**Kick-off: hose-fed drone for washing solar panels**

Contractors who clean roof and field arrays want to stop sending people onto wet glass. They need a cleaning drone that takes its water through a hose from a pump on the ground and flies on its own batteries. We expect to build 60 a year.

**Water**
- The panels need 15 l/min at 50 bar at the nozzle. The customer's pump can give 200 bar, so rate everything we add to the line for that.
- The aircraft lifts 30 m of filled hose, 3.4 kg. All water connections are G1/4.
- The operator sets the spray anywhere from level to straight down. Seen from above, the water leaves at least 150 mm clear of the rotors.

**Flight**
- 15 minutes of hover on a charge, with the hose lifted.
- Take-off mass under 25 kg, hose included, which is the limit of our operating class.
- Full thrust at least twice the take-off weight.
- After the loss of any one motor it must still land under control.

**Handling**
- One person packs it into a van space 1.4 m long, 1.2 m wide and 0.75 m high.
- Packing, battery changes and setting the spray need no tools.

**Environment**
- Outdoors, in its own spray, from 0 to 50 °C.

**Money**
- Works cost of 9,000 euros or less, bought units included.
- One-off tooling of 5,000 euros or less for the whole aircraft.

We assemble and test in house. Our usual suppliers cover casting, electronics, machining, composites, rubber, sheet and tube work, moulding, printing and finishing, so nothing is ruled out except by cost.

Please come back with a layout, the choices you rejected, and an honest list of what still has to be proven.

The designer's answer:

## What the water does to the aircraft

At 50 bar the jet leaves at about 100 m/s, so 0.25 kg/s pushes back with 25 N. With the nozzle straight down, 0.79 m ahead of centre, that is 20 N m. The hose hangs 0.42 m behind centre: 34 N × 0.42 m = 14 N m. Both lift the nose. The rotor axes lie 0.477 m ahead of and behind centre, so the rear rotors must give 34 / 0.477 = 71 N more than the front ones.

I budget 18.1 kg ready to fly. With the hose that is 21.5 kg, or 211 N.

## Surviving a dead motor

| Layout | For | Against |
|---|---|---|
| Four rotors | Light, cheap | One dead motor ends the flight |
| Eight in a ring | Efficient | 711 mm propellers need a 929 mm radius: 2.57 m over the tips, eight arms to fold |
| **Eight in four coaxial pairs** | Four arms, 2.06 m over the tips | Lower rotors work in the upper ones' wash |

The pairs win. For strength I assume 165 N per pair at full throttle, about 82 N per rotor. Scaled from hover, the motors' 3 N m gives only 26.4 N × 3 / 1.1 = 72 N per rotor. One rotor can still carry even a rear corner's share, (211 − 25 + 71) / 4 = 64 N. At the worst mass, 23.6 kg, that share is 69 N, which leaves only 3 N to steer with, and a falling aircraft can injure people. The flight controller must therefore move about 20 N each from the crippled corner and the one opposite to the other two, so that the lone rotor carries 49 N. That setting isn't in the model yet; tethered flights must prove it before release.

The motors drive directly. At 110 rpm per volt they give 0.087 N m/A, so the 35 A limit gives 3 N m. Hover needs about 1.1 N m, against 2 N m continuous.

## Getting 1.67 m into a 1.2 m space

Unfolded, the aircraft is 1,666 mm wide. Plug-in arms would put eight high-current connectors in the wet at every packing, so the arms fold down instead.

The hinge is 343 mm from the rotor axis. With the arms 458 mm above ground, a folded rotor's axis lies at 115 mm. A blade reaches 355 mm, so it must lie nearly level. Snap-on holders keep it 8° off square to the arm, about 50 mm above the ground.

The hinge axis crosses the arm's axis, so the harnesses bend there but are not pulled.

## A lock without rattle

The hinge sees 165 N × 0.343 m = 57 N m. A latch on one side would leave the pins' play in the joint. I use a threaded sleeve, M40 × 3, which screws over the hinge and jams on a 15° cone. Its 43/40 mm barrel sees 29 MPa. The price is 49 mm of travel, 16 turns per arm.

## Keeping the water out of the boom

With the arms folded and the boom out, the aircraft is 1,480 mm long with the nozzle at 45°. With the nozzle straight down it is still 1,380 mm, which leaves only 20 mm in the van, so I make the boom shorten. Water inside a telescopic boom would push its sections apart: 5 MPa on the smallest, 16 mm bore is 1 kN. A hose under the boom avoids this and all sliding seals.

The tubes are 26, 22 and 18 mm with 1 mm walls, held by slit collars with wing nuts. They push in by 227 and 86 mm. The nozzle turns on a friction joint. The jet's line passes 29 mm from the pivot, which gives 0.7 N m.

About 100 N pressed down on the nozzle tips the parked aircraft over its skid ends. That puts 100 N × 0.84 m / 473 mm³ = 180 MPa in the main tube at its front hanger. This tube is 7075-T6; the inner ones see less and are 6061-T6.

## Arms, frame and skids

The stub tube, 30 × 1.5 mm, sees 165 N × 0.563 m / 912 mm³ = 102 MPa where it leaves its root, and at most about 130 MPa at the pin hole inside, against about 276 MPa yield. The notch effect of that hole and its fatigue life are still to be worked out. Each root sits between two plates 42 mm apart. The moment becomes 2.2 kN of shear in each plate, carried by two 4 mm dowels.

The skids overhang the legs. A landing on the two tail ends at three times the weight gives 267 N × 0.239 m / 275 mm³ = 230 MPa, too near 6061's yield, so they are 7075-T6. A tail-first landing at 1.5 m/s may put an estimated 590 N on one end. That is about 510 MPa, the yield of 7075-T6 too, so the skids need a stronger tube. At 18 × 2 mm, with tees and caps to match, the same load gives 590 N × 0.239 m / 363 mm³ = 388 MPa; a drop test must then show what they stand.

## What the cost aim decides

The body has four different shells. Laminating or moulding them means four sets of tools from 5,000 euros, with bosses and seal grooves added afterwards. Sintered nylon needs none and includes those features. Carbon plates and tubes would save weight, but aluminium is cheaper and takes reamed holes and threads directly.

| Pieces | Material | Process and what it asks |
|---|---|---|
| Plates, shelf, propeller caps | 6061-T6 | Laser; flat outlines, dowel holes reamed |
| Battery trays | 5052-H32 | Laser and bend; 2 mm inside radii |
| Roots, pods, leg sockets, hangers | 6061-T6 | Milled; few set-ups |
| Fork, knuckle, motor plates | 6061-T6 | Turned, then milled or drilled |
| Standoffs, shelf posts, stop ferrules, boom guides | 6061-T6 | Turned from bar or tube |
| Lock sleeves | 7075-T6 | Turned; thread and cone in one chucking |
| Fold pins, nozzle pipe, pipe nipples | Stainless 316 | Turned |
| Tubes | 6061-T6; skids and main boom 7075-T6 | Sawn; those of arms, legs and skids are also cross-drilled in jigs |
| Shells, collars, elbow, tees | PA12 | Sintered; shells painted to seal them |
| Gaskets | Closed-cell foam | Cut from sheet |
| Inlet pipe | Stainless 316 | One bend, welded nipples |

Motors, propellers, controllers, batteries, radios, valve, coupling, hoses and nozzle are bought.

## Power and cables

Two 12-cell, 13 Ah packs sit one in each side pod and balance each other. They hold 44.4 V × 26 Ah = 1,154 Wh. Full throttle draws 8 × 35 = 280 A, 140 A per pack, through 200 A fuses. A power board feeds each motor through its own fuse. Two harnesses and two signal leads run inside each arm, beside the cross pins.

## Building and servicing

Each arm is built in a jig that sets the rotor axis upright while its sockets are reamed. Arms, standoffs and trays go on the lower plate; the upper plate closes the frame. Electronics, shells, landing gear, boom, batteries and propellers follow. Two fold pins release an outer arm, once its cables are unplugged in the pod. Two thumb screws open a battery pod, and four screws free the canopy.

## Check against the brief

| Target | Verdict |
|---|---|
| 60 a year | Met: no process needs a larger lot |
| 15 l/min at 50 bar, 200 bar line | To be tested: 30 m of 6 mm hose loses about 0.02 × 5,000 × 39 kPa = 39 bar, so the pump must give over 90 bar. At 200 bar the nozzle pipe's thinnest wall sees about 80 MPa. The hoses, the nozzle and the bonded seals have no pressure rating in the model yet, and must be ordered for 200 bar |
| G1/4 connections | Met, except that the nozzle has the matching R1/4 taper and the hose from the ground joins by a quick coupling; does the buyer accept these two? |
| 3.4 kg of hose | Met on estimate: the mass and thrust below include it, and it bends the inlet pipe with 34 N × 0.111 m / 116 mm³ = 33 MPa |
| Spray level to straight down | Met: 90° either way from level |
| 150 mm clear of rotors | Met: 215 mm at worst, straight down |
| 15 min hover | To be tested: 1,154 Wh × 0.85 / 3.8 kW = 15.5 min at the worst mass, 23.6 kg |
| Under 25 kg | Not shown yet: 21.5 kg, 23.6 kg at worst, are estimates; the first aircraft must be weighed with its hose |
| Thrust twice the weight | To be tested: 8 × 72 N = 576 N is 2.5 times the weight of 23.6 kg |
| One motor lost | To be tested, once the controller shifts the load as above |
| 1.4 × 1.2 × 0.75 m | Met as drawn: 1.25 × 1.07 × 0.64 m, boom in and nozzle level, its longest position |
| No tools | Met: sleeves, wing nuts, thumb screws, snap-on holders |
| Wet, 0 to 50 °C | To be tested, with the batteries closed in |
| 9,000 euros | Not costed; served by aluminium and stock tube, but quotes for all pieces and bought units must settle it before release |
| 5,000 euros tooling | Not costed; served by sintered shells and laser cutting, which need no moulds; the machined and sawn pieces still need jigs, which have to be priced |

The main weakness is mass. The aluminium pieces and the cables may bring the aircraft to about 20.2 kg, at which 11 Ah packs would give only about 13 minutes of hover. The packs therefore hold 13 Ah each, at 2.75 kg a pack: 44.4 V × 26 Ah × 0.85 / 3,800 W = 0.258 h, just over 15 minutes at 23.6 kg. Such denser cells cost more, and must still give 140 A per pack and fit the pods; as mass and hover power are estimates, a timed hover at 23.6 kg must confirm the 15 minutes. A hard tail-first landing may bend a skid as now drawn. Sixteen turns per arm are slow. Folded blades pass the legs by an estimated 6 mm, so packing depends on the holders, and a trial fold must confirm the gap. Hose and jet also load the rear rotors more than the front ones.

design.py (build123d, millimetres) builds the pieces and their assembly, and ends with product, the parts list, where each made piece names the folder of its shop programs. Its other words: bodies: what moves as one, the first standing still; joins: how the copies of a body hold; joints: a tree, each at 0 in the pose drawn; stops: copies that meet at the end of a range; cables: drawn only; order: each copy with the way it comes from, and how far; show: about six seconds of the product at work; beside: lies by the product; carries: the load of its use; yearly: how many are made in a year; spec: the ratings, loads, sizes and flows of such a product; drives: what moves each axis; tools: tool points with their payload; balances: it walks, flies, swims or balances. Part 1 of 4:

FILE: design.py
"""Hose-fed solar panel washing drone: eight rotors in four coaxial pairs, folding arms, telescopic spray boom.

+x is aft, -y the aircraft's left side. It stands on its skids.
"""
import math
from functools import cache

from build123d import *


# ---------------------------------------------------------------- layout
ARM_Z = 458
ROTOR_R = 675
ARM_ANGLES = (45, 135, 225, 315)
ARM_NAMES = ("rear right", "front right", "front left", "rear left")
BLADE_ANGLES = {"upper": (20, 55, 64, 19), "lower": (35, 17, 59, -43)}

# ---------------------------------------------------------------- threads and fits
PITCH = {3: 0.5, 4: 0.7, 5: 0.8}
CLEAR = {3: 3.4, 4: 4.5, 5: 5.5}
TAP_DEPTH, TAP_RUNOUT = 9.5, 2
CLINCH_HOLE, SPACER_HOLE, INSERT_HOLE, INSERT_L = 5.4, 4.2, 5, 6
G14_D, G14_PITCH, G14_L = 13.157, 1.337, 12  # G1/4 to ISO 228, on all water fittings
SEAL_D, SEAL_BORE, SEAL_T = 20.6, 13.7, 2  # G1/4 bonded seal
BOND, CLAMP_PLAY = 0.2, 0.1  # play of a drawn tube in a machined socket, and in a slit clamp
PRINT_BOND = 0.3  # the same in a printed one, or in a tube's raw bore
DOWEL_D, PIN_PRESS = 4, 0.02  # pins are m6, in holes reamed this much under size
DOWEL_SEAT, DOWEL_OUT, DOWEL_SLIP, DOWEL_LEAD = 9, 3, 0.05, 0.3  # a locating dowel stands on the flat floor of its hole
CROSS_PIN_L, FITTED_HOLE = 35, 4.02  # each socket of an arm is reamed with its tube, in the jig that sets the rotor axis upright
LEAD_IN = 0.5

# ---------------------------------------------------------------- centre frame
PLATE_T, LOWER_T, PLATE_GAP, PLATE_R = 2, 3, 42, 6  # the lower plate is thicker: legs and boom hang on it
LOWER_OUTLINE = ((110, 28), (100, 60), (113, 84), (113, 120), (102, 136))  # one quarter
UPPER_OUTLINE = ((88, 52), (96, 60), (96, 76), (74, 136))
STANDOFF_D, STANDOFF_Y, STANDOFF_XS = 8, 128, (-64, -30, 30, 64)
ROOT_R, ROOT_L, ROOT_W, ROOT_SEAT, ROOT_CORNER = 62, 50, 40, 3, 3
ROOT_SCREW_X, ROOT_SCREW_Y = 17, 15.5  # two dowels between the screws pass the arm's moment, 2,200 N of shear, to each plate
ROOT_CHANNEL_W, ROOT_CHANNEL_H = 18, 3.5
RISER_R, RISER_HOLE, RISER_PASS = 34, 24, 21  # each arm's harnesses rise through a bush in the plate, and through the board
SIGNAL_R = 47  # their signal leads go on through a bush in the shelf

# ---------------------------------------------------------------- arms
ARM_D, STUB_WALL, ARM_WALL = 30, 1.5, 1
GROMMET_D, GROMMET_BORE, GROMMET_END, GROMMET_L = 42, 29.2, 213, 56
TIE_R, TIE_W, TIE_T, TIE_TAIL = 196, 7.6, 1.8, 55  # the tie round the grommet, with its tail hanging down
FERRULE_D, FERRULE_L, FERRULE_STEP, FERRULE_BORE = 42, 32, 16, 36
FOLD_R, FOLD_D = 332, 36  # the hinge's axis crosses the arm's, so a fold bends the harnesses and does not pull them
FOLD_THREAD, FOLD_PITCH, THREAD_BAND = 40, 3, (-42, -27)  # M40 x 3, under the sleeve in every position
FOLD_COAT_ROOM, PIN_COAT_ROOM = 0.25, 0.08  # the threads of fork and pins are cut this much under size, as room for hard anodising and dry film
FORK_L = FOLD_R - GROMMET_END - FERRULE_L
FORK_SEAT, DOWEL_X, CHEEK_L, SLOT_BACK, SLOT_R, FORK_WAY = 29, 56, 12, 26, 3, 22  # lengths from the hinge's axis
BAR_IN, BAR_OUT, BAR_H, HORN_L, BAR_PLAY = 8.5, 13.5, 16, 21, 0.1  # the knuckle's two bars
WAY_H, WAY_BREAK = 25, 1.5  # a plug passes the knuckle beside the other harness
PIN_D, PIN_PLAY, PIN_L, PIN_THREAD, PIN_PITCH, PIN_RELIEF_D, PIN_RELIEF_W, PIN_KEY, PIN_KEY_DEPTH = 10, 0.04, 3.7, 8, 0.75, 6.9, 1.2, 4, 3
KNUCKLE_BODY, KNUCKLE_SEAT, KNUCKLE_BOLT_X, KNUCKLE_L, KNUCKLE_D, SHOULDER_D, SHOULDER_END = 23, 31, 51, 65, 35, 43, 35
CORD_D, RING_X, RING_GROOVE_D, RING_GROOVE_W = 1.5, 26, 37.6, 2  # an O-ring on the knuckle brakes the shut sleeve and keeps grit out of it
SLEEVE_L, SLEEVE_D, GRIP_D, GRIP_L, NOSE_X, NOSE_L = 86, 43, 45, 24, 32, 9
SLEEVE_BORE, SEAT_ANGLE, SEAT_L = FOLD_THREAD + 0.2, 15, 3.5  # the nose jams on a cone, which takes up all play
SEAT_DRAW = 1  # the shut sleeve's thread ends this far short of the knuckle, so that only the cone bears
SLEEVE_TRAVEL = FOLD_R + NOSE_X - SLEEVE_L - GROMMET_END - FERRULE_STEP

# ---------------------------------------------------------------- motor pods and rotors
POD_D, POD_BORE, POD_H = 80, 75, 46
NECK_D, NECK_L, NECK_PAD, NECK_SEAT, NECK_BLEND = 35, 80, 44, 41, 7  # lengths from the rotor axis
NECK_BOLTS, NECK_WAY = (54, 71), 25
POD_SCREW_Z, POD_SCREW_ANGLES = 18, (45, 135, 225, 315)
LIGHT_THREAD, LIGHT_PITCH, LIGHT_STEM, LIGHT_D, LIGHT_HOLE, LIGHT_NUT_AF = 12, 1, 13, 18, 12.2, 18
LIGHT_SEAT, LIGHT_SEAT_D, NUT_SEAT, NUT_SEAT_H = 38.7, 20, 36, 24  # a spot face outside, and a flat for the nut inside
LIGHT_GASKET_D, LIGHT_GASKET_T, LIGHT_RECESS = 15, 1, 0.8  # the bezel seats solid round its gasket
WEEP_D = 2  # drains the pod from the floor of its lower motor plate
MOUNT_FLANGE, MOUNT_T, MOUNT_WEB, MOUNT_RECESS = 2, 10, 4.5, 64
MOTOR_Z = POD_H / 2 + MOUNT_FLANGE
MOTOR_D, MOTOR_H, MOTOR_PCD, MOTOR_BASE_H, SHAFT_D = 80, 35, 35, 7, 10
BEARING_D, BEARING_W, BEARING_ZS, BEARING_TUBE_D = 19, 5, (3, 22), 24  # size 6800
STATOR_D, STATOR_Z, STATOR_H, SLOTS, POLES = 68, 11, 14, 24, 28
BELL_Z, BELL_H, BELL_BORE = 10, 19, 75
VENT_R, VENT_L, VENT_W, DRAIN_D = 28, 20, 11, 4
ESC_D, ESC_H, ESC_NOTCH_X, ESC_NOTCH_W, ESC_EAR_Y, ESC_EAR_T = 62, 15.5, 12, 26, 25, 2  # the round kind that lies under its motor
ESC_PLUG_L, ESC_PLUG_NOSE, ESC_PLUG_Y = 16, 8, 9.5  # the two plugs lie side by side between the controllers
PHASE_X, PHASE_SPREAD, WIRE_D, BUSH_HOLE, BUSH_BORE = 24.5, 2.6, 3.4, 13, 11
STOW_ANGLE = 8  # blades nearly across their arm clear the ground, the legs and each other when the arms hang down
CRADLE_X, CRADLE_W, CRADLE_PLAY, FINGER_T, PEG_H = 44.5, 30, 0.4, 2.5, 2.3  # the propeller holder
PEG_RAMP_H, PEG_TIP_L, PEG_TIP_W = 1.1, 18, 2  # its pegs ride over the vents' rims on ramps, both on and off
PROP_D, PROP_HUB_D, PROP_HUB_H, PROP_PCD, CAP_D = 711, 36, 8, 20, 30
# radius, chord, blade angle, thickness, height above the hub's middle: 9.2 inch pitch
BLADE = ((11, 20, 0, 6.5, 0), (24, 25, 5, 6, 0), (45, 39, 14, 5.5, 0), (75, 59, 21, 5.5, -1), (110, 68, 18.5, 5.5, -1),
         (160, 61, 13, 4.5, 0), (220, 49, 9.6, 3.6, 2), (280, 37, 7.6, 2.8, 4), (330, 25, 6.4, 2, 5), (PROP_D / 2, 12, 6, 1.2, 6))

# ---------------------------------------------------------------- body shells (heights from the arm plane)
HULL_L, HULL_W, HULL_TOP, HULL_BOTTOM, POD_L = 270, 500, 37, -77, 236
HULL_OUTLINE = ((HULL_L / 2, 108), (POD_L / 2, 144), (POD_L / 2, HULL_W / 2))  # the arms leave through the slanted shoulders
HULL_R, HULL_EDGE, WALL = 20, 18, 2
SEAM_Y, SEAM_GAP, LIP_L, TONGUE_Y = 156, 0.5, 21, 80
THUMB_Y, POD_SEAL_Y = SEAM_Y + 8, SEAM_Y + 16  # the thumb screws stay on the wet side of the seal
FOAM_SET, FOAM_PLAY = 2.2, 0.3  # the hull's seals are squeezed to this, in grooves that much wider each side
FLANGE_W, FLANGE_HS, STRIP_W, STRIP_INSET = 9, {1: 2.5, -1: 4}, 2, 5  # deck and belly meet in inner flanges, on foam strips
LEG_SLOT_L, LEG_SLOT_W, LEG_SLOT_OUT, BOOT_LAP, BOOT_GRIP = 38, 29, 22.5, 4, 1
BELLY_SCREW_X, BELLY_SCREW_Y, WELL_D, FOOT_T, LIMITER_D = 32, 100, 11, 4, 6.5
DECK_SCREW_X, DECK_SCREW_Y = 47, 112
SWITCH_Y, SWITCH_Z, SWITCH_D, SWITCH_L = 30, 11, 8, 20
CANOPY_L, CANOPY_W, CANOPY_CORNER, CANOPY_R, ROOF_R = 260, 260, 14, 8, 6
PLINTH_Z, GASKET_T, GASKET_GAP, RIM_T, RIM_H = 39, 3, 2, 4, 14
CANOPY_Z = PLINTH_Z + GASKET_GAP
ROOF = ((-140, 133), (0, 138), (140, 158))  # x and height of the eaves
ROOF_CROWN = 7
BEAD_W, BEAD_H = 1.2, 1.6  # only a narrow bead presses the gasket, so that 70 N seat the canopy
CANOPY_SCREW_XS, CANOPY_SCREW_Z = (-70, 40), 48  # uneven, so that the canopy and its compass go on one way only
CREASE, CREASE_W, CREASE_DEPTH = ((-110, 80), (100, 48)), 2, 0.6  # x and height of the line along each side
ANTENNA_Z, ANTENNA_OUT, ANTENNA_L, ANTENNA_D, SMA_D, SMA_PITCH, SMA_L = 63, 19, 97, 16, 6.35, 0.706, 9  # SMA, 1/4-36 UNS
ANTENNA_FOOT_D, ANTENNA_FOOT_L = 21, 30
GNSS_X, GNSS_Z, GNSS_D, GNSS_H, PEDESTAL_D, GNSS_SCREW_Y = -76, 166, 66, 14, 40, 11
GNSS_GASKET_D, GNSS_GASKET_BORE = 36, 28

# ---------------------------------------------------------------- batteries and electronics
VOLTS, MOTOR_AMPS = 44.4, 35  # the speed controllers limit each motor to this
BATTERY_L, BATTERY_W, BATTERY_H, BATTERY_Y, BATTERY_Z = 206, 91, 68, 192, -62
LEAD_X, LEAD_Y, LEAD_Z, PULL_L, PULL_OUT = 70, 205, 14, 56, 8
TRAY_T, TRAY_BEND, TRAY_L, TRAY_FLANGE_Y, TRAY_WEB_Y, TRAY_LIP_H, TRAY_LIP_W = 2, 2, 200, 120, 141, 16, 64
FLARE_ANGLE, FLARE_L, FLARE_RELIEF = 25, 9, 2
PAD_T, PAD_SQUEEZE, STRAP_X, STRAP_W, STRAP_T = 2, 0.2, 45, 20, 1.5
TRAY_FLOOR = BATTERY_Z - PAD_T
INLET_Y, INLET_L, INLET_W, INLET_H, INLET_SCREW_X = 127, 22, 32, 14, 20.5
BOARD_T, BOARD_W, BOARD_CORNER, SPACER_L = 1.6, 144, 8, 10
BOARD_Z = PLATE_GAP / 2 + SPACER_L
BOARD_SCREWS = [(i * x, j * y) for x, y in ((63, 24), (24, 63)) for i in (1, -1) for j in (1, -1)]
MAIN_Y, MAIN_PITCH, MAIN_HOLE = 58, 14, 4.4  # the battery leads' solder holes
XT60_R, XT60_Y, XT60_PITCH, XT60_HOLE, XT60_W, XT60_T, XT60_H = 80, 9, 7.2, 4.5, 15.6, 8.2, 24
FUSE_BACK, FUSE_PEG_D, FUSE_PEG_Y = 18, 2.4, 1.2  # a blade fuse's holder stands inboard of each plug's plus pin
FEED_X, XH_H, XH_PITCH = 38, 10, 2.5
POST_L, POST_X, POST_Y = 64, 81, 44
SHELF_Z = PLATE_GAP / 2 + PLATE_T + POST_L
SHELF_OUTLINE = ((88, 50), (42, 86))
FC_W, FC_H, DAMPER_D, DAMPER_H, DAMPER_X = 56, 18, 12, 8, 18
RADIO_L, RADIO_W, RADIO_H, RADIO_Y = 56, 28, 14, 66
REG_L, REG_W, REG_X, REG_SCREW_X, REG_SCREW_Y, REG_PLUG_X = 76, 38, 65, 33.5, 14.5, 32.5

# ---------------------------------------------------------------- landing gear
SKID_Y, SKID_D, SKID_L, SKID_WALL, SKID_CAP_D, SKID_CAP_L, SKID_CAP_END = 265, 16, 682, 2, 22, 24, 4
SKID_Z = SKID_CAP_D / 2
LEG_X, LEG_SPLAY, CROSS_X, CROSS_WALL = 88, 21, 225, 1
LEG_L = (ARM_Z - PLATE_GAP / 2 - LOWER_T - SKID_Z) / math.cos(math.radians(LEG_SPLAY))
LEG_TOP_Y = SKID_Y - LEG_L * math.sin(math.radians(LEG_SPLAY))
UPPER_LEG_D, UPPER_LEG_WALL, UPPER_LEG_L, LEG_BOLT_Z = 22, 2, 238, 20
LOWER_LEG_D, LOWER_LEG_WALL, LOWER_LEG_L, LEG_OVERLAP = 18, 1, 221, 42
SOCKET_D, SOCKET_L, SOCKET_SEAT, SOCKET_BOLT_Z, SOCKET_CORNER = 27, 76, 19, 68, 4
SOCKET_FLANGE_L, SOCKET_FLANGE_W, SOCKET_FLANGE_T, SOCKET_SCREW_X, SOCKET_SCREW_Y = 46, 30, 16, 18, 6.5
TEE_D, TEE_L, TEE_SHOULDER, TEE_SPIGOT = 21, 28, 16, 28
BEACON_Y, BEACON_Z, BEACON_SIZE, WHIP_L = -55, 32, (28, 28, 22), 36

# ---------------------------------------------------------------- boom and water line
BOOM_Z, BOOM_WALL, BOOM_REAR = 356, 1, 528
BOOM_DS = (26, 22, 18)
COLLAR_XS = (-395, -668)  # the front ends of the main and middle tubes
COLLAR_SOCKET, COLLAR_JAW, COLLAR_WALL, GUIDE_L, GUIDE_SPIGOT, GUIDE_PLAY = 24, 22, 3, 60, 30, 0.4
EAR_RISE, EAR_R, EAR_W, SLIT_W, HEAD_SEAT = 5, 8, 24, 2.5, 8.5  # the bolt runs close to the tube, so the ears hardly bend
HANGER_X, HANGER_T, HANGER_W, HANGER_R, HANGER_EAR, HANGER_SCREW, HANGER_PINCH = 99, 8, 50, 18, 10, 17, 20.5
HANGER_DOWEL, HANGER_LEAD, STOP_L, STOP_KEY_L = 8, 1, 10, 4
HANGER_H = ARM_Z - PLATE_GAP / 2 - LOWER_T - BOOM_Z
ELBOW_X, ELBOW_R, ELBOW_W, ELBOW_L, ELBOW_SEAT, ELBOW_GAP = -818, 14, 24, 42, 17, 0.8
NOZZLE_PITCH, NOZZLE_DROP = 45, 29
TIP_D, TIP_L, HOLDER_L = 22, 148, 24
NOZZLE_PIPE_D, NOZZLE_PIPE_L, NOZZLE_COLLAR_D, WATER_BORE = 18, 68, 21, 8
NOZZLE_SHANK = HOLDER_L + 1  # the sealing face stands proud of the holder
HOSE_D, CLIP_DROP, HOSE_END_L = 11, 26, 30
HOSE_BOW_X, HOSE_BOW = -150, 125  # under the belly the hose bows to the right: 75 of slack, which the raised nozzle takes
PIPE_D, PIPE_WALL, PIPE_DROP, PIPE_BEND_X, PIPE_BEND_R, PIPE_BEND, PIPE_TAIL = 12, 1.5, 31, 322, 30, 25, 22
NIPPLE_AF, NIPPLE_HEX, NIPPLE_NECK_D, NIPPLE_SOCKET, NIPPLE_L = 19, 6, 16, 6, 8
VALVE_X, VALVE_L, COUPLING_L, COUPLING_D, PLUG_L = 130, 44, 36, 26, 24
PIPE_FRONT = VALVE_X + VALVE_L / 2 + SEAL_T + NIPPLE_L
STAY_X, STEM_SLEEVE_D, STEM_SLEEVE_L = 182, 12, 30
HOSE_HANGER_X, HOSE_HANGER_L, SADDLE_X, SADDLE_L, SADDLE_W, SADDLE_SCREW_Y, SADDLE_CAP_T, SADDLE_SEAT = 320, 44, -13, 18, 35, 12, 12, 6

X, Y, Z = Vector(1, 0, 0), Vector(0, 1, 0), Vector(0, 0, 1)
ON_FACE = (Align.CENTER, Align.CENTER, Align.MIN)
CORNERS = ((1, 1), (-1, 1), (-1, -1), (1, -1))


# ================================================================ features
def facing(at, along):
    return Location(Plane(at, z_dir=along))


def boss(d, at, along, length, mode=Mode.ADD):
    with Locations(facing(at, along)):
        Cylinder(d / 2, length, align=ON_FACE, mode=mode)


def hole(d, at, along, depth):
    boss(d, at, along, depth, Mode.SUBTRACT)


def cross_hole(d, at, along, length):
    hole(d, Vector(at) - along * (length / 2), along, length)


def lead_in(d, at, along, size=LEAD_IN):
    with Locations(facing(at, along)):
        Cone(d / 2 + size, d / 2, size, align=ON_FACE, mode=Mode.SUBTRACT)


def socket(d, at, along, depth, lead=LEAD_IN):
    hole(d, at, along, depth)
    lead_in(d, at, along, lead)


def through_socket(d, at, along, length, lead=LEAD_IN):
    for way in (along, -along):
        socket(d, Vector(at) - way * (length / 2), way, length, lead)


def tapped(size, at, along, depth=TAP_DEPTH):
    """A blind thread, with the tap drill's run-out and point."""
    core = size - PITCH[size]
    hole(size, at, along, depth)
    hole(core, at, along, depth + TAP_RUNOUT)
    with Locations(facing(Vector(at) + along * (depth + TAP_RUNOUT), along)):
        Cone(core / 2, 0, 0.3 * core, align=ON_FACE, mode=Mode.SUBTRACT)


def block(xs, ys, zs, mode=Mode.ADD):
    with Locations((sum(xs) / 2, sum(ys) / 2, sum(zs) / 2)):
        Box(*(abs(b - a) for a, b in (xs, ys, zs)), mode=mode)


def both(half):
    return -half, half


def hexagon(across, at, along):
    with BuildSketch(Plane(at, z_dir=along)) as sketch:
        RegularPolygon(across / 2, 6, major_radius=False)
    return sketch.sketch


def section(corners, axis=Axis.Z):
    """The half section of a turned piece, from (diameter, place along the axis) corners."""
    with BuildSketch(Plane.XZ) as sketch:
        Polygon(*[(d / 2, s) if axis == Axis.Z else (s, d / 2) for d, s in corners], align=None)
    return sketch.sketch


def quartered(quarter, radius):
    """An outline that is symmetric about both axes, from its corners in the first quadrant."""
    half = [*quarter, *[(-x, y) for x, y in reversed(quarter)]]
    with BuildSketch() as sketch:
        Polygon(*half, *[(-x, -y) for x, y in half], align=None)
        fillet(sketch.vertices(), radius)
    return sketch.sketch


def around(radius, angles):
    return [(radius * math.cos(math.radians(a)), radius * math.sin(math.radians(a))) for a in angles]


def pattern(x, y):
    return [(i * x, j * y) for i, j in CORNERS]


def tube(d, wall, length, axis, holes=(), size=CLEAR[3], across=Y):
    """A sawn tube from the origin along the axis, with cross holes."""
    with BuildPart() as part:
        boss(d, (0, 0, 0), axis, length)
        hole(d - 2 * wall, (0, 0, 0), axis, length)
        for s in holes:
            cross_hole(size, axis * s, across, d + 2)
    return part.part


# ================================================================ centre frame
ROOT_SCREWS = pattern(ROOT_SCREW_X, ROOT_SCREW_Y)
ROOT_X = ROOT_R + ROOT_L / 2
PLATE_ROOT_HOLES = [tuple(Vector(ROOT_X + x, y).rotate(Axis.Z, a))[:2] for a in ARM_ANGLES for x, y in ROOT_SCREWS]
ROOT_DOWELS = [(0, y) for y in both(ROOT_SCREW_Y)]
PLATE_DOWELS = [tuple(Vector(ROOT_X, y).rotate(Axis.Z, a))[:2] for a in ARM_ANGLES for _, y in ROOT_DOWELS]
STANDOFFS = [(x, side * STANDOFF_Y) for side in (1, -1) for x in STANDOFF_XS]
SOCKET_SCREWS = [(x + dx, y + dy) for x, y in pattern(LEG_X, LEG_TOP_Y) for dx, dy in pattern(SOCKET_SCREW_X, SOCKET_SCREW_Y)]
HANGER_SCREWS = pattern(HANGER_X, HANGER_SCREW)
HANGER_DOWELS = pattern(HANGER_X, HANGER_DOWEL)
BELLY_SCREWS = pattern(BELLY_SCREW_X, BELLY_SCREW_Y)
DECK_SCREWS = pattern(DECK_SCREW_X, DECK_SCREW_Y)
INLET_SCREWS = pattern(INLET_SCREW_X, INLET_Y)
POSTS = pattern(POST_X, POST_Y)
RISERS, SIGNAL_RISERS = around(RISER_R, ARM_ANGLES), around(SIGNAL_R, ARM_ANGLES)
FEEDS = [(FEED_X, 0), (-FEED_X, 0)]
REG_SCREWS = [(side * REG_X + y, x) for side in (1, -1) for x, y in pattern(REG_SCREW_X, REG_SCREW_Y)]


def round_holes(d, points):
    with Locations(*points):
        Circle(d / 2, mode=Mode.SUBTRACT)


def windows(length, width, radius, points):
    with Locations(*points):
        RectangleRounded(length, width, radius, mode=Mode.SUBTRACT)


def dowel_holes(points, z, along):
    for x, y in points:
        socket(DOWEL_D + DOWEL_SLIP, (x, y, z), along, LOWER_T, DOWEL_LEAD)


def make_lower_plate():
    with BuildPart() as part:
        with BuildSketch():
            add(quartered(LOWER_OUTLINE, PLATE_R))
            round_holes(CLEAR[4], PLATE_ROOT_HOLES + STANDOFFS + SOCKET_SCREWS + HANGER_SCREWS)
            round_holes(CLINCH_HOLE, BELLY_SCREWS)
            round_holes(48, [(0, 0)])
            windows(36, 36, 10, [(64, 0), (-64, 0)])
            windows(34, 62, 10, [(0, 82), (0, -82)])
        extrude(amount=LOWER_T)
        dowel_holes(PLATE_DOWELS, LOWER_T, -Z)
        dowel_holes(HANGER_DOWELS, 0, Z)
    return part.part


def make_upper_plate():
    with BuildPart() as part:
        with BuildSketch():
            add(quartered(UPPER_OUTLINE, PLATE_R))
            round_holes(CLEAR[4], PLATE_ROOT_HOLES + STANDOFFS + POSTS)
            round_holes(CLEAR[3], INLET_SCREWS)
            round_holes(CLINCH_HOLE, DECK_SCREWS)
            round_holes(SPACER_HOLE, BOARD_SCREWS)
            round_holes(RISER_HOLE, RISERS)
            round_holes(RISER_HOLE, [(0, 0)])
            round_holes(32, [(62, 0), (-62, 0)])
            windows(30, 56, 8, [(0, MAIN_Y + 20), (0, -MAIN_Y - 20)])  # the battery leads rise here
        extrude(amount=PLATE_T)
        dowel_holes(PLATE_DOWELS, 0, Z)
    return part.part


def pillar_outline(length):
    return [(STANDOFF_D - 2 * LEAD_IN, 0), (STANDOFF_D, LEAD_IN), (STANDOFF_D, length - LEAD_IN), (STANDOFF_D - 2 * LEAD_IN, length)]


def pillar(length):
    with BuildPart() as part:
        revolve(section([(0, 0), *pillar_outline(length), (0, length)]), Axis.Z)
        tapped(4, (0, 0, 0), Z)
        tapped(4, (0, 0, length), -Z)
    return part.part


def make_standoff():
    return pillar(PLATE_GAP)


def make_shelf_post():
    return pillar(POST_L)


def make_arm_root():
    with BuildPart() as part:
        Box(ROOT_L, ROOT_W, PLATE_GAP)
        fillet(part.edges().filter_by(Axis.Z), ROOT_CORNER)
        mouth, bore = ROOT_L / 2, ARM_D + BOND
        seat = ROOT_SEAT - mouth
        revolve(section([(0, -mouth), (ARM_D - 2 * STUB_WALL, -mouth), (ARM_D - 2 * STUB_WALL, seat), (bore, seat), (bore, mouth - LEAD_IN),
                         (bore + 2 * LEAD_IN, mouth), (0, mouth)], Axis.X), Axis.X, mode=Mode.SUBTRACT)
        for side in (1, -1):
            top = side * PLATE_GAP / 2
            block(both(mouth), both(ROOT_CHANNEL_W / 2), (top, top - side * ROOT_CHANNEL_H), Mode.SUBTRACT)
            for x, y in ROOT_SCREWS:
                tapped(4, (x, y, top), Z * -side)
            for x, y in ROOT_DOWELS:
                socket(DOWEL_D - PIN_PRESS, (x, y, top), Z * -side, DOWEL_SEAT, DOWEL_LEAD)
        cross_hole(DOWEL_D - PIN_PRESS, (0, 0, 0), Z, PLATE_GAP)
    return part.part


TRAY_TOP = -PLATE_GAP / 2 - LOWER_T
TRAY_EDGE = BATTERY_Y + BATTERY_W / 2
TRAY_LIP_X = BATTERY_L / 2 + PAD_T - PAD_SQUEEZE
FLARE_Y = BATTERY_Y + TRAY_LIP_W / 2 + FLARE_RELIEF  # the lips flare from here, and lead the pack in
TRAY_FLOOR_WINDOWS = [(x, BATTERY_Y + 2) for x in (-70, -24, 24, 70)]
TRAY_WINDOW = (34, 56, 8)
STRAP_SLOT_W, STRAP_SLOT_REACH = STRAP_W + 4, 12


def make_battery_tray():
    r, t = TRAY_BEND, TRAY_T
    with BuildPart() as part:
        with BuildSketch(Plane.YZ) as side:
            web = TRAY_WEB_Y
            Polygon((TRAY_FLANGE_Y, TRAY_TOP), (TRAY_FLANGE_Y, TRAY_TOP - t), (web, TRAY_TOP - t), (web, TRAY_FLOOR - t), (TRAY_EDGE, TRAY_FLOOR - t),
                    (TRAY_EDGE, TRAY_FLOOR), (web + t, TRAY_FLOOR), (web + t, TRAY_TOP), align=None)
            for corner, radius in (((web, TRAY_TOP - t), r), ((web + t, TRAY_FLOOR), r), ((web, TRAY_FLOOR - t), r + t), ((web + t, TRAY_TOP), r + t)):
                fillet(side.vertices().sort_by_distance((*corner, 0))[0], radius)
        extrude(amount=TRAY_L / 2, both=True)
        with BuildSketch(Plane.XZ.offset(-BATTERY_Y)) as lip:
            top = TRAY_FLOOR + TRAY_LIP_H
            Polygon((TRAY_L / 2, TRAY_FLOOR), (TRAY_L / 2, TRAY_FLOOR - t), (TRAY_LIP_X + t, TRAY_FLOOR - t), (TRAY_LIP_X + t, top), (TRAY_LIP_X, top),
                    (TRAY_LIP_X, TRAY_FLOOR), align=None)
            for corner, radius in (((TRAY_LIP_X, TRAY_FLOOR), r), ((TRAY_LIP_X + t, TRAY_FLOOR - t), r + t)):
                fillet(lip.vertices().sort_by_distance((*corner, 0))[0], radius)
            mirror(about=Plane.YZ)
        extrude(amount=TRAY_LIP_W / 2, both=True)
        with BuildSketch(Plane.XY.offset(top)):
            with BuildLine():
                start = Line((TRAY_LIP_X + t / 2, FLARE_Y - FLARE_RELIEF), (TRAY_LIP_X + t / 2, FLARE_Y))
                turn = JernArc(start @ 1, start % 1, r + t / 2, -FLARE_ANGLE)
                PolarLine(turn @ 1, FLARE_L, direction=turn % 1)
            trace(line_width=t)
            mirror(about=Plane.YZ)
        extrude(amount=r + FLARE_RELIEF - TRAY_LIP_H, dir=Z)
        with BuildSketch(Plane.XY.offset(TRAY_FLOOR)):
            with Locations(*TRAY_FLOOR_WINDOWS):
                RectangleRounded(*TRAY_WINDOW)
        extrude(amount=-t, mode=Mode.SUBTRACT)
        for x in both(STRAP_X):
            block((x - STRAP_SLOT_W / 2, x + STRAP_SLOT_W / 2), (web, web + STRAP_SLOT_REACH), (TRAY_FLOOR - t, TRAY_FLOOR - t + STRAP_SLOT_REACH), Mode.SUBTRACT)
        for x in STANDOFF_XS:
            hole(CLEAR[4], (x, STANDOFF_Y, TRAY_TOP), -Z, t)
    return part.part


def make_battery_pad():
    with BuildPart() as part:
        with BuildSketch():
            RectangleRounded(TRAY_L - 4, BATTERY_W - 16, 4)
            windows(*TRAY_WINDOW, [(x, 0) for x, _ in TRAY_FLOOR_WINDOWS])
        extrude(amount=PAD_T)
    return part.part


END_PAD_H = TRAY_LIP_H - TRAY_BEND + 2


def make_end_pad():
    with BuildPart() as part:
        with BuildSketch():
            RectangleRounded(TRAY_LIP_W + 2 * FLARE_RELIEF, END_PAD_H, 1)
        extrude(amount=PAD_T)
    return part.part


def make_avionics_shelf():
    with BuildPart() as part:
        with BuildSketch():
            add(quartered(SHELF_OUTLINE, PLATE_R))
            round_holes(CLEAR[4], POSTS)
            round_holes(SPACER_HOLE, REG_SCREWS)
            round_holes(RISER_HOLE, SIGNAL_RISERS)
            round_holes(BUSH_HOLE, FEEDS)
            round_holes(30, [(0, 0)])
            windows(24, 42, 8, [(REG_X + 2, 0), (-REG_X - 2, 0)])
        extrude(amount=PLATE_T)
    return part.part


# ================================================================ arms
STUB_START = ROOT_R + ROOT_SEAT
STUB_L = FOLD_R - FORK_SEAT - STUB_START
ARM_START = FOLD_R + KNUCKLE_SEAT
ARM_L = ROTOR_R - NECK_SEAT - ARM_START
STUB_PINS = (ROOT_X - STUB_START, FOLD_R - DOWEL_X - STUB_START)  # upright, with a harness on each side
ARM_HOLES = ((KNUCKLE_BOLT_X - KNUCKLE_SEAT, Z), *((ROTOR_R - x - ARM_START, Y) for x in NECK_BOLTS))


def make_stub_tube():
    return tube(ARM_D, STUB_WALL, STUB_L, X, STUB_PINS, DOWEL_D - PIN_PRESS, Z)


def make_arm_tube():
    with BuildPart() as part:
        add(tube(ARM_D, ARM_WALL, ARM_L, X))
        for x, across in ARM_HOLES:
            cross_hole(FITTED_HOLE, X * x, across, ARM_D + 2)
    return part.part


def make_root_grommet():
    """A thick rubber sleeve that the belly and the deck squeeze."""
    return tube(GROMMET_D, (GROMMET_D - GROMMET_BORE) / 2, GROMMET_L, X)


FERRULE_OUTSIDE = [(FERRULE_D - 3, 0), (FERRULE_D, 1.5), (FERRULE_D, FERRULE_STEP), (FOLD_D, FERRULE_STEP), (FOLD_D, FERRULE_L - 1), (FOLD_D - 2, FERRULE_L)]
FERRULE_INSIDE = [(FERRULE_BORE, 0), (FERRULE_BORE, FERRULE_STEP - 5), (ARM_D + BOND, FERRULE_STEP - 2), (ARM_D + BOND, FERRULE_L - LEAD_IN),
                  (ARM_D + BOND + 2 * LEAD_IN, FERRULE_L)]


def make_stop_ferrule():
    """The opened lock sleeve stops on its step."""
    with BuildPart() as part:
        revolve(section(FERRULE_OUTSIDE + FERRULE_INSIDE[::-1], Axis.X), Axis.X)
    return part.part


def socket_bore(mouth, seat):
    way = math.copysign(1, seat - mouth)
    return [(ARM_D + BOND + 2 * LEAD_IN, mouth), (ARM_D + BOND, mouth + way * LEAD_IN), (ARM_D + BOND, seat), (0, seat)]


BAND_CHAMFER, SLOT_W = (FOLD_THREAD - FOLD_D) / 2, 2 * (BAR_OUT + BAR_PLAY)
FORK_OUTSIDE = [(FOLD_D - 2, -FORK_L), (FOLD_D, 1 - FORK_L), (FOLD_D, THREAD_BAND[0]), (FOLD_THREAD, THREAD_BAND[0] + BAND_CHAMFER), (FOLD_THREAD, THREAD_BAND[1] - BAND_CHAMFER),
                (FOLD_D, THREAD_BAND[1]), (FOLD_D, CHEEK_L - 1), (FOLD_D - 2, CHEEK_L)]


def make_fold_fork():
    """Two cheeks and a floor: the knuckle's horns lie on the floor when the arm is spread, and its bars against the floor's flat end when it is folded."""
    with BuildPart() as part:
        revolve(section([*FORK_OUTSIDE, (0, CHEEK_L), *socket_bore(-FORK_L, -FORK_SEAT)[::-1]], Axis.X), Axis.X)
        block((-BAR_H / 2, CHEEK_L), both(SLOT_W / 2), both(FOLD_D / 2), Mode.SUBTRACT)
        socket(FORK_WAY, (-BAR_H / 2, 0, 0), -X, FORK_SEAT, WAY_BREAK)
        with BuildSketch(Plane.XY.offset(-BAR_H / 2)):
            RectangleRounded(2 * SLOT_BACK, SLOT_W, SLOT_R)
        extrude(amount=FOLD_D, mode=Mode.SUBTRACT)
        cross_hole(PIN_D, (0, 0, 0), Y, FOLD_D + 2)
        cross_hole(DOWEL_D - PIN_PRESS, (-DOWEL_X, 0, 0), Z, FOLD_D + 2)
    return part.part


def on_cone(d):
    """The corner where the sleeve's seat has that diameter."""
    return d, NOSE_X - SEAT_L + (d - SLEEVE_BORE) / 2 / math.tan(math.radians(SEAT_ANGLE))


SEAT_MOUTH = SLEEVE_BORE + 2 * SEAT_L * math.tan(math.radians(SEAT_ANGLE))
KNUCKLE_OUTSIDE = [(FOLD_THREAD - 2, KNUCKLE_BODY), (FOLD_THREAD, KNUCKLE_BODY + 1), on_cone(FOLD_THREAD), on_cone(SHOULDER_D), (SHOULDER_D, SHOULDER_END),
                   (KNUCKLE_D, SHOULDER_END + (SHOULDER_D - KNUCKLE_D) / 2), (KNUCKLE_D, KNUCKLE_L - 1), (KNUCKLE_D - 2, KNUCKLE_L)]
WAY_FLARE_R = BAR_IN - 1  # both ends of the way are countersunk
WAY_FLARE_Z = WAY_H / 2 + WAY_BREAK - WAY_FLARE_R


def make_fold_knuckle():
    """The harnesses run between its two bars."""
    with BuildPart() as part:
        revolve(section([(0, KNUCKLE_BODY), *KNUCKLE_OUTSIDE, *socket_bore(KNUCKLE_L, KNUCKLE_SEAT)], Axis.X), Axis.X)
        with BuildSketch(Plane.YZ.offset(RING_X)):
            Circle(SHOULDER_D / 2)
            Circle(RING_GROOVE_D / 2, mode=Mode.SUBTRACT)
        extrude(amount=RING_GROOVE_W / 2, both=True, mode=Mode.SUBTRACT)
        with BuildSketch(Plane.YZ.offset(KNUCKLE_BODY)):
            SlotOverall(WAY_H, 2 * BAR_IN, rotation=90)
        extrude(amount=KNUCKLE_SEAT - KNUCKLE_BODY, mode=Mode.SUBTRACT)
        for side in (1, -1):
            with Locations(facing((KNUCKLE_BODY, 0, side * WAY_FLARE_Z), X)):
                Cone(WAY_FLARE_R, 0, WAY_FLARE_R, align=ON_FACE, mode=Mode.SUBTRACT)
            block((-HORN_L, KNUCKLE_BODY), (side * BAR_IN, side * BAR_OUT), both(BAR_H / 2))
        cross_hole(PIN_THREAD, (0, 0, 0), Y, FOLD_D)
        cross_hole(FITTED_HOLE, (KNUCKLE_BOLT_X, 0, 0), Z, FOLD_D)
    return part.part


PIN_STUD, JOURNAL_D = BAR_OUT - BAR_IN, PIN_D - PIN_PLAY
PIN_OUTSIDE = [(PIN_THREAD - 2 * LEAD_IN, -PIN_STUD), (PIN_THREAD, LEAD_IN - PIN_STUD), (PIN_THREAD, -PIN_RELIEF_W), (PIN_RELIEF_D, -PIN_RELIEF_W), (PIN_RELIEF_D, 0), (JOURNAL_D, 0),
               (JOURNAL_D, PIN_L)]


def make_fold_pin():
    """Screwed into a bar with thread lock, it turns in the fork's cheek, and the sleeve keeps it in. With both pins out, the outer arm and the sleeve come off."""
    with BuildPart() as part:
        revolve(section([(0, -PIN_STUD), *PIN_OUTSIDE, (0, PIN_L)]), Axis.Z)
        extrude(hexagon(PIN_KEY, (0, 0, PIN_L), -Z), PIN_KEY_DEPTH, mode=Mode.SUBTRACT)
        with Locations(facing((0, 0, PIN_L - PIN_KEY_DEPTH), -Z)):
            Cone(PIN_KEY / 2, 0, 0.18 * PIN_KEY, align=ON_FACE, mode=Mode.SUBTRACT)
    return part.part


BARREL_L = SLEEVE_L - NOSE_L
SLEEVE_THREAD_L = BARREL_L - SEAT_DRAW
SLEEVE_OUTSIDE = [(GRIP_D - 2, 0), (GRIP_D, 1), (GRIP_D, GRIP_L - 1), (SLEEVE_D, GRIP_L), (SLEEVE_D, BARREL_L - 3), (GRIP_D, BARREL_L), (GRIP_D, SLEEVE_L)]
SLEEVE_INSIDE = [(FOLD_THREAD, 0), (FOLD_THREAD, SLEEVE_THREAD_L), (SLEEVE_BORE, SLEEVE_THREAD_L), (SLEEVE_BORE, SLEEVE_L - SEAT_L), (SEAT_MOUTH, SLEEVE_L)]


def make_lock_sleeve():
    """Screwed out over the fold, it jams on the knuckle's cone; screwed against the bars of a folded arm, it clamps that. The grip is knurled, the thread greased."""
    with BuildPart() as part:
        revolve(section(SLEEVE_OUTSIDE + SLEEVE_INSIDE[::-1], Axis.X), Axis.X)
    return part.part


WEEP_Z = MOUNT_WEB + WEEP_D / 2  # from the motor's face


def pod_plan(reach):
    """The ring with the flat-sided root of its neck, out to that distance."""
    with BuildSketch() as sketch:
        Circle(POD_D / 2)
        with Locations((-reach / 2, 0)):
            Rectangle(reach, NECK_D + 1)
        fillet(sketch.vertices().filter_by(lambda v: -POD_D / 2 < v.X < 0), NECK_BLEND)
    return sketch.sketch


def pod_waist():
    """The bore between the motor plates, with the flat for the light's nut."""
    with BuildSketch() as sketch:
        Circle(POD_BORE / 2)
        split(bisect_by=Plane.YZ.offset(NUT_SEAT), keep=Keep.BOTTOM)
    return sketch.sketch


def make_motor_pod():
    with BuildPart() as part:
        extrude(pod_plan(NECK_L), POD_H / 2, both=True)
        block((-NECK_L, -NECK_PAD), both(POD_D / 2), both(POD_H / 2), Mode.SUBTRACT)
        boss(NECK_D, (-NECK_PAD, 0, 0), -X, NECK_L - NECK_PAD)
        extrude(pod_waist(), POD_H / 2, both=True, mode=Mode.SUBTRACT)
        for way in (Z, -Z):
            socket(POD_BORE, way * (POD_H / 2), -way, (POD_H - NUT_SEAT_H) / 2)
        revolve(section([(0, -NECK_L), *socket_bore(-NECK_L, -NECK_SEAT)], Axis.X), Axis.X, mode=Mode.SUBTRACT)
        hole(NECK_WAY, (0, 0, 0), -X, NECK_L)
        for x in NECK_BOLTS:
            cross_hole(FITTED_HOLE, (-x, 0, 0), Y, NECK_D + 2)
        for x, y in around(1, POD_SCREW_ANGLES):
            for z in both(POD_SCREW_Z):
                hole(CLEAR[3], (0, 0, z), Vector(x, y), POD_D)
        hole(LIGHT_HOLE, (0, 0, 0), X, POD_D)
        hole(LIGHT_SEAT_D, (LIGHT_SEAT, 0, 0), X, POD_D)
        hole(WEEP_D, (0, 0, WEEP_Z - MOTOR_Z), X, POD_D)
    return part.part


MOTOR_SCREWS = around(MOTOR_PCD / 2, POD_SCREW_ANGLES)
MOUNT_SPIGOT = POD_BORE - 0.1
MOUNT_OUTSIDE = [(MOUNT_SPIGOT - 2 * LEAD_IN, -MOUNT_T), (MOUNT_SPIGOT, LEAD_IN - MOUNT_T), (MOUNT_SPIGOT, -MOUNT_FLANGE), (POD_D, -MOUNT_FLANGE), (POD_D, 0)]
COUNTERSINK_D = 9


def make_motor_plate():
    """The motor stands on z = 0; its speed controller lies in the recess and is cooled through the web."""
    with BuildPart() as part:
        revolve(section([(0, -MOUNT_WEB), (MOUNT_RECESS, -MOUNT_WEB), (MOUNT_RECESS, -MOUNT_T), *MOUNT_OUTSIDE, (0, 0)]), Axis.Z)
        with Locations(Plane((0, 0, -MOUNT_WEB), z_dir=-Z)):
            with Locations(*MOTOR_SCREWS):
                CounterSinkHole(CLEAR[4] / 2, COUNTERSINK_D / 2, MOUNT_WEB, 90)
        hole(BUSH_HOLE, (PHASE_X, 0, 0), -Z, MOUNT_WEB)
        hole(WEEP_D, (MOUNT_RECESS / 2 - 1, 0, -WEEP_Z), X, POD_D / 4)
        for y in both(ESC_EAR_Y):
            hole(3, (0, y, 0), -Z, MOUNT_WEB)
        for x, y in around(1, POD_SCREW_ANGLES):
            hole(3, (x * MOUNT_RECESS / 3, y * MOUNT_RECESS / 3, POD_SCREW_Z - MOTOR_Z), Vector(x, y), POD_D / 4)
    return part.part


PROP_SCREWS = around(PROP_PCD / 2, (0, 90, 180, 270))


def make_propeller_cap():
    with BuildPart() as part:
        with BuildSketch():
            Circle(CAP_D / 2)
            round_holes(CLEAR[3], PROP_SCREWS)
            round_holes(6, [(0, 0)])
        extrude(amount=PLATE_T)
    return part.part


def make_propeller_holder():
    """For transport: pushed on the pod over its light, which keys it. A peg snaps into a vent of each motor, and holds the blades at the stow angle"""
    top = MOTOR_Z + MOTOR_H
    with BuildPart() as part:
        block((VENT_R - VENT_W / 2, CRADLE_X), both(CRADLE_W / 2), both(top + FINGER_T))
        cross_hole(POD_D + CRADLE_PLAY, (0, 0, 0), Z, 2 * top)
        hole(LIGHT_D + CRADLE_PLAY, (0, 0, 0), X, CRADLE_X)
        for side in (1, -1):
            finger = Plane((VENT_R, 0, side * top), x_dir=Y, z_dir=Z * -side)
            with BuildSketch(finger, finger.offset(PEG_H - PEG_RAMP_H)):
                SlotOverall(VENT_L - CRADLE_PLAY, VENT_W - CRADLE_PLAY)
            with BuildSketch(finger.offset(PEG_H)):
                SlotOverall(PEG_TIP_L, PEG_TIP_W)
            loft(ruled=True)
    return part.part


# ================================================================ body shells
@cache
def hull(inset):
    """The wide lower body, smaller all round by inset."""
    with BuildPart() as part:
        with BuildSketch(Plane.XY.offset(HULL_BOTTOM + inset)):
            add(quartered(HULL_OUTLINE, HULL_R))
            if inset:
                offset(amount=-inset)
        extrude(amount=HULL_TOP - HULL_BOTTOM - 2 * inset)
        fillet(part.faces().filter_by(Axis.Z).edges(), HULL_EDGE - inset)
    return part.part


def hull_layer(outer, inner, ys, zs):
    with BuildPart() as part:
        add(hull(outer))
        add(hull(inner), mode=Mode.SUBTRACT)
        block(both(HULL_L), ys, zs, Mode.INTERSECT)
    return part.part


def hull_half(side):
    """Deck (1) or belly (-1): the skin, its flange, the grooved lips that take the pod covers, and the blind seats of their thumb screws."""
    zs, flange, skin, lip = (0, side * HULL_L), (0, side * FLANGE_HS[side]), HULL_TOP if side > 0 else HULL_BOTTOM, WALL + SEAM_GAP
    groove, end = GASKET_T / 2 + FOAM_PLAY, SEAM_Y + LIP_L
    with BuildPart() as part:
        add(hull_layer(0, WALL, both(SEAM_Y), zs))
        add(hull_layer(WALL / 2, FLANGE_W, both(SEAM_Y), flange))
        for way in (1, -1):
            add(hull_layer(WALL / 2, lip + WALL, (way * (SEAM_Y - 4), way * SEAM_Y), zs))
            add(hull_layer(lip, lip + WALL, (way * (SEAM_Y - 2), way * end), zs))
            add(hull_layer(lip, FLANGE_W, (way * (SEAM_Y - 2), way * end), flange))
            add(hull_layer(lip, 2 * WALL + FOAM_SET, (way * (POD_SEAL_Y - groove - WALL), way * end), zs))
            add(hull_layer(0, WALL + FOAM_SET, (way * (POD_SEAL_Y - groove), way * (POD_SEAL_Y + groove)), zs), mode=Mode.SUBTRACT)
            boss(11, (0, way * THUMB_Y, skin - side * WALL), Z * -side, INSERT_L + 2.5)
            hole(INSERT_HOLE, (0, way * THUMB_Y, skin), Z * -side, WALL + INSERT_L + 1)
    return part.part


def arm_ports():
    for x, y in around(1, ARM_ANGLES):
        hole(GROMMET_D - 1.6, (x * ROOT_X, y * ROOT_X, 0), Vector(x, y), GROMMET_END - ROOT_X)


# The foam strips run from grommet to grommet across nose and tail, and from each grommet to the pod's seal.
PORT_OFFSET = GROMMET_D / math.sqrt(2) - 1.5
HULL_STRIP_X, SHOULDER_STRIP_X = HULL_L / 2 - STRIP_INSET, POD_L / 2 - STRIP_INSET
HULL_STRIP_YS, SHOULDER_STRIP_YS = both(round(HULL_STRIP_X - PORT_OFFSET)), (round(SHOULDER_STRIP_X + PORT_OFFSET), POD_SEAL_Y + GASKET_T / 2)
STRIPS = [(i * HULL_STRIP_X, HULL_STRIP_YS) for i in (1, -1)] + [(i * SHOULDER_STRIP_X, [j * y for y in SHOULDER_STRIP_YS]) for i, j in CORNERS]
LEG_SLOTS = pattern(LEG_X, LEG_TOP_Y + LEG_SLOT_OUT)


def make_belly():
    with BuildPart() as part:
        add(hull_half(-1))
        for way in (1, -1):  # tongues that stand up inside the deck's flange
            inside = HULL_L / 2 - FLANGE_W
            block((way * (inside + 1), way * (inside - SEAM_GAP - WALL)), both(TONGUE_Y), (-FLANGE_HS[-1], -1))
            block((way * (inside - SEAM_GAP), way * (inside - SEAM_GAP - WALL)), both(TONGUE_Y), (-2, FLANGE_HS[1]))
        for x, ys in STRIPS:
            block((x - STRIP_W / 2 - FOAM_PLAY, x + STRIP_W / 2 + FOAM_PLAY), (min(ys) - FOAM_PLAY, max(ys) + FOAM_PLAY), (-FOAM_SET, 0), Mode.SUBTRACT)
        depth = TRAY_TOP - HULL_BOTTOM
        for x, y in BELLY_SCREWS:
            boss(WELL_D + 2 * WALL, (x, y, HULL_BOTTOM), Z, depth)
            hole(WELL_D, (x, y, HULL_BOTTOM), Z, depth - FOOT_T)
            hole(LIMITER_D, (x, y, HULL_BOTTOM), Z, depth)
        with BuildSketch(Plane.XY.offset(HULL_BOTTOM)):  # the leg sockets pass here, under boots, and the boom hangers, with a gap that drains
            with Locations(*LEG_SLOTS):
                SlotOverall(LEG_SLOT_L, LEG_SLOT_W, rotation=90)
            with Locations((HANGER_X, 0), (-HANGER_X, 0)):
                RectangleRounded(HANGER_T + 2, HANGER_W + 2, 1)
        extrude(amount=2 * WALL, mode=Mode.SUBTRACT)
        arm_ports()
    return part.part


def strip(ys):
    with BuildPart() as part:
        block(both(STRIP_W / 2), both((ys[1] - ys[0]) / 2), (0, GASKET_T))
    return part.part


def make_hull_gasket():
    return strip(HULL_STRIP_YS)


def make_shoulder_gasket():
    return strip(SHOULDER_STRIP_YS)


def make_pod_seal():
    """Stretched into the groove round the lips of deck and belly."""
    with BuildPart() as part:
        with BuildSketch():
            for inset, mode in ((WALL + FOAM_SET - GASKET_T, Mode.ADD), (WALL + FOAM_SET, Mode.SUBTRACT)):
                RectangleRounded(POD_L - 2 * inset, HULL_TOP - HULL_BOTTOM - 2 * inset, HULL_EDGE - inset, mode=mode)
        extrude(amount=GASKET_T)
    return part.part


BOOT_Z = HULL_BOTTOM + WALL


def make_leg_boot():
    """Grips the slanted leg socket, and lies on the belly's floor all round the slot."""
    leg_y = (TRAY_TOP - BOOT_Z - GASKET_T / 2) * math.tan(math.radians(LEG_SPLAY)) - LEG_SLOT_OUT
    with BuildPart() as part:
        with BuildSketch():
            SlotOverall(LEG_SLOT_L + 2 * BOOT_LAP, LEG_SLOT_W + 2 * BOOT_LAP, rotation=90)
            with Locations((0, leg_y)):
                SlotOverall(SOCKET_D / math.cos(math.radians(LEG_SPLAY)) - BOOT_GRIP, SOCKET_D - BOOT_GRIP, rotation=90, mode=Mode.SUBTRACT)
        extrude(amount=GASKET_T)
    return part.part


def canopy_plan(inset):
    a, b, corner = CANOPY_L / 2 - inset, CANOPY_W / 2 - inset, CANOPY_CORNER - inset * (2 - math.sqrt(2))
    return quartered(((a, b - corner), (a - corner, b)), CANOPY_R - inset)


def canopy_prism(inset, z0, z1, mode=Mode.ADD):
    extrude(canopy_plan(inset).moved(Pos(0, 0, z0)), z1 - z0, mode=mode)


CANOPY_SCREWS = [(x, y) for x in CANOPY_SCREW_XS for y in both(CANOPY_W / 2)]

def make_deck():
    upstand, plate = RIM_T + SEAM_GAP, PLATE_GAP / 2 + PLATE_T
    with BuildPart() as plinth:
        canopy_prism(0, HULL_TOP - HULL_EDGE, PLINTH_Z)
        canopy_prism(upstand, PLINTH_Z, CANOPY_Z + RIM_H - 1)
        add(hull(WALL / 2), mode=Mode.SUBTRACT)
    with BuildPart() as part:
        add(hull_half(1))
        add(plinth.part)
        canopy_prism(upstand + WALL, HULL_TOP - HULL_EDGE, 2 * CANOPY_Z, Mode.SUBTRACT)
        for x, y in CANOPY_SCREWS:
            inward = Y * -math.copysign(1, y)
            seat = Vector(x, y, CANOPY_SCREW_Z) + inward * RIM_T
            boss(11, seat, inward, INSERT_L + 3)
            hole(INSERT_HOLE, seat, inward, INSERT_L + 1.5)
        for x, y in DECK_SCREWS:  # feet that stand on the upper plate
            way, wall = math.copysign(1, y), CANOPY_W / 2 - upstand
            block((x - 9, x + 9), (y - way * 7, way * (wall - 1)), (plate, plate + FOOT_T))
            block((x - 9, x + 9), (way * (wall - 5), way * (wall - 1)), (plate, PLINTH_Z))
            hole(LIMITER_D, (x, y, plate), Z, FOOT_T)
        hole(SWITCH_D + 0.4, (HULL_L / 2, SWITCH_Y, SWITCH_Z), -X, 2 * WALL)
        arm_ports()
    return part.part


def make_pod_cover():
    with BuildPart() as part:
        add(hull_layer(0, WALL, (SEAM_Y + SEAM_GAP, HULL_W), both(HULL_L)))
        chamfer(part.faces().sort_by(Axis.Y)[0].inner_wires()[0].edges(), WALL / 2)  # leads the seal in
        cross_hole(CLEAR[4], (0, THUMB_Y, 0), Z, HULL_L)
    return part.part


def make_canopy_gasket():
    with BuildPart() as part:
        with BuildSketch():
            add(canopy_plan(0))
            add(canopy_plan(RIM_T), mode=Mode.SUBTRACT)
        extrude(amount=GASKET_T)
    return part.part


def hood(inset):
    """The canopy's body: upright walls under a crowned roof that sweeps up toward the tail."""
    reach = CANOPY_W / 2 + 10
    with BuildPart() as part:
        for x, eaves in ROOF:
            with BuildSketch(Plane.YZ.offset(x)):
                with BuildLine():
                    ThreePointArc((-reach, eaves - inset), (0, eaves + ROOF_CROWN - inset), (reach, eaves - inset))
                    Polyline((reach, eaves - inset), (reach, 0), (-reach, 0), (-reach, eaves - inset))
                make_face()
        loft()
        canopy_prism(inset, CANOPY_Z - inset, HULL_L, Mode.INTERSECT)
        fillet(part.faces().sort_by(Axis.Z)[-1].edges(), ROOF_R - inset)
    return part.part


ANTENNAS = [(Vector(i * (CANOPY_L - CANOPY_CORNER) / 2, j * (CANOPY_W - CANOPY_CORNER) / 2, ANTENNA_Z), Vector(i, j).normalized()) for i, j in CORNERS]


def make_canopy():
    with BuildPart() as room:
        add(hood(WALL))
        canopy_prism(0, 0, CANOPY_Z + RIM_H, Mode.SUBTRACT)
        canopy_prism(RIM_T, 0, CANOPY_Z + RIM_H)
    with BuildPart() as part:
        add(hood(0))
        with Locations((GNSS_X, 0, GNSS_Z)):
            Cone(PEDESTAL_D / 2 + 5, PEDESTAL_D / 2, 40, align=(Align.CENTER, Align.CENTER, Align.MAX))
        add(room.part, mode=Mode.SUBTRACT)
        hole(PEDESTAL_D - 2 * WALL, (GNSS_X, 0, GNSS_Z - FOOT_T), -Z, 40)
        hole(8, (GNSS_X, 0, GNSS_Z), -Z, FOOT_T)
        for y in both(GNSS_SCREW_Y):
            hole(CLEAR[3], (GNSS_X, y, GNSS_Z), -Z, FOOT_T)
        with BuildSketch(Plane.XY.offset(CANOPY_Z)):  # the rim is cut back on both sides of the bead
            Rectangle(2 * CANOPY_L, 2 * CANOPY_W)
            add(canopy_plan((RIM_T - BEAD_W) / 2), mode=Mode.SUBTRACT)
            add(canopy_plan((RIM_T + BEAD_W) / 2))
        extrude(amount=BEAD_H, mode=Mode.SUBTRACT)
        for y in both(CANOPY_W / 2):
            with BuildSketch(Plane.XZ.offset(y)):
                SlotArc(Edge.make_line(*CREASE), CREASE_W)
            extrude(amount=CREASE_DEPTH, both=True, mode=Mode.SUBTRACT)
        for x in CANOPY_SCREW_XS:
            cross_hole(CLEAR[4], (x, 0, CANOPY_SCREW_Z), Y, CANOPY_W)
        for at, out in ANTENNAS:
            boss(14, at - out, -out, RIM_T - 1)
            cross_hole(SMA_D + 0.45, at, out, 3 * RIM_T)
        with BuildSketch(Plane.XY.offset(GNSS_Z)), Locations((GNSS_X, 0)):
            Circle(GNSS_GASKET_D / 2 + PRINT_BOND)
            Circle(GNSS_GASKET_BORE / 2 - PRINT_BOND, mode=Mode.SUBTRACT)
        extrude(amount=-GASKET_GAP, mode=Mode.SUBTRACT)
    return part.part


def make_receiver_gasket():
    """Seals the lead and the screws that pass the roof."""
    return tube(GNSS_GASKET_D, (GNSS_GASKET_D - GNSS_GASKET_BORE) / 2, GASKET_T, Z)


# ================================================================ landing gear
SOCKET_TOP = Rot(-LEG_SPLAY, 0, 0)  # the face under the plate, seen from the leg's axis


def make_leg_socket():
    with BuildPart() as part:
        with BuildSketch(Plane.XY.offset(-SOCKET_FLANGE_T)):
            RectangleRounded(SOCKET_FLANGE_L, SOCKET_FLANGE_W, SOCKET_CORNER)
        extrude(amount=2 * SOCKET_FLANGE_T)
        split(bisect_by=Plane(SOCKET_TOP), keep=Keep.BOTTOM)
        boss(SOCKET_D, (0, 0, -SOCKET_L), Z, SOCKET_L - SOCKET_FLANGE_T)
        bore = UPPER_LEG_D + BOND
        revolve(section([(0, -SOCKET_L), (bore + 2 * LEAD_IN, -SOCKET_L), (bore, LEAD_IN - SOCKET_L), (bore, -SOCKET_SEAT), (LOWER_LEG_D, -SOCKET_SEAT),
                         (LOWER_LEG_D, SOCKET_FLANGE_T), (0, SOCKET_FLANGE_T)]), Axis.Z, mode=Mode.SUBTRACT)
        top = Plane(SOCKET_TOP)
        for x, y in pattern(SOCKET_SCREW_X, SOCKET_SCREW_Y):
            tapped(4, top.from_local_coords((x, y, 0)), -top.z_dir)
        cross_hole(CLEAR[3], (0, 0, -SOCKET_BOLT_Z), X, SOCKET_D + 2)
    return part.part


UPPER_LEG_FOOT = LEG_L - SOCKET_SEAT - UPPER_LEG_L  # from the skid's axis
UPPER_LEG_HOLES = (LEG_BOLT_Z, UPPER_LEG_L + SOCKET_SEAT - SOCKET_BOLT_Z)
LOWER_LEG_HOLE = UPPER_LEG_FOOT + LEG_BOLT_Z - TEE_SHOULDER
CROSS_L = 2 * (SKID_Y - TEE_SHOULDER)


def make_upper_leg():
    with BuildPart() as part:
        add(tube(UPPER_LEG_D, UPPER_LEG_WALL, UPPER_LEG_L, Z, UPPER_LEG_HOLES, across=X))
        hole(LOWER_LEG_D + BOND, (0, 0, 0), Z, LEG_OVERLAP)
    return part.part


def make_lower_leg():
    return tube(LOWER_LEG_D, LOWER_LEG_WALL, LOWER_LEG_L, Z, [LOWER_LEG_HOLE], across=X)


SKID_HOLES = [(SKID_L / 2 + i * x, Y.rotate(Axis.X, angle)) for x, angle in ((LEG_X, LEG_SPLAY), (CROSS_X, 0)) for i in (1, -1)]
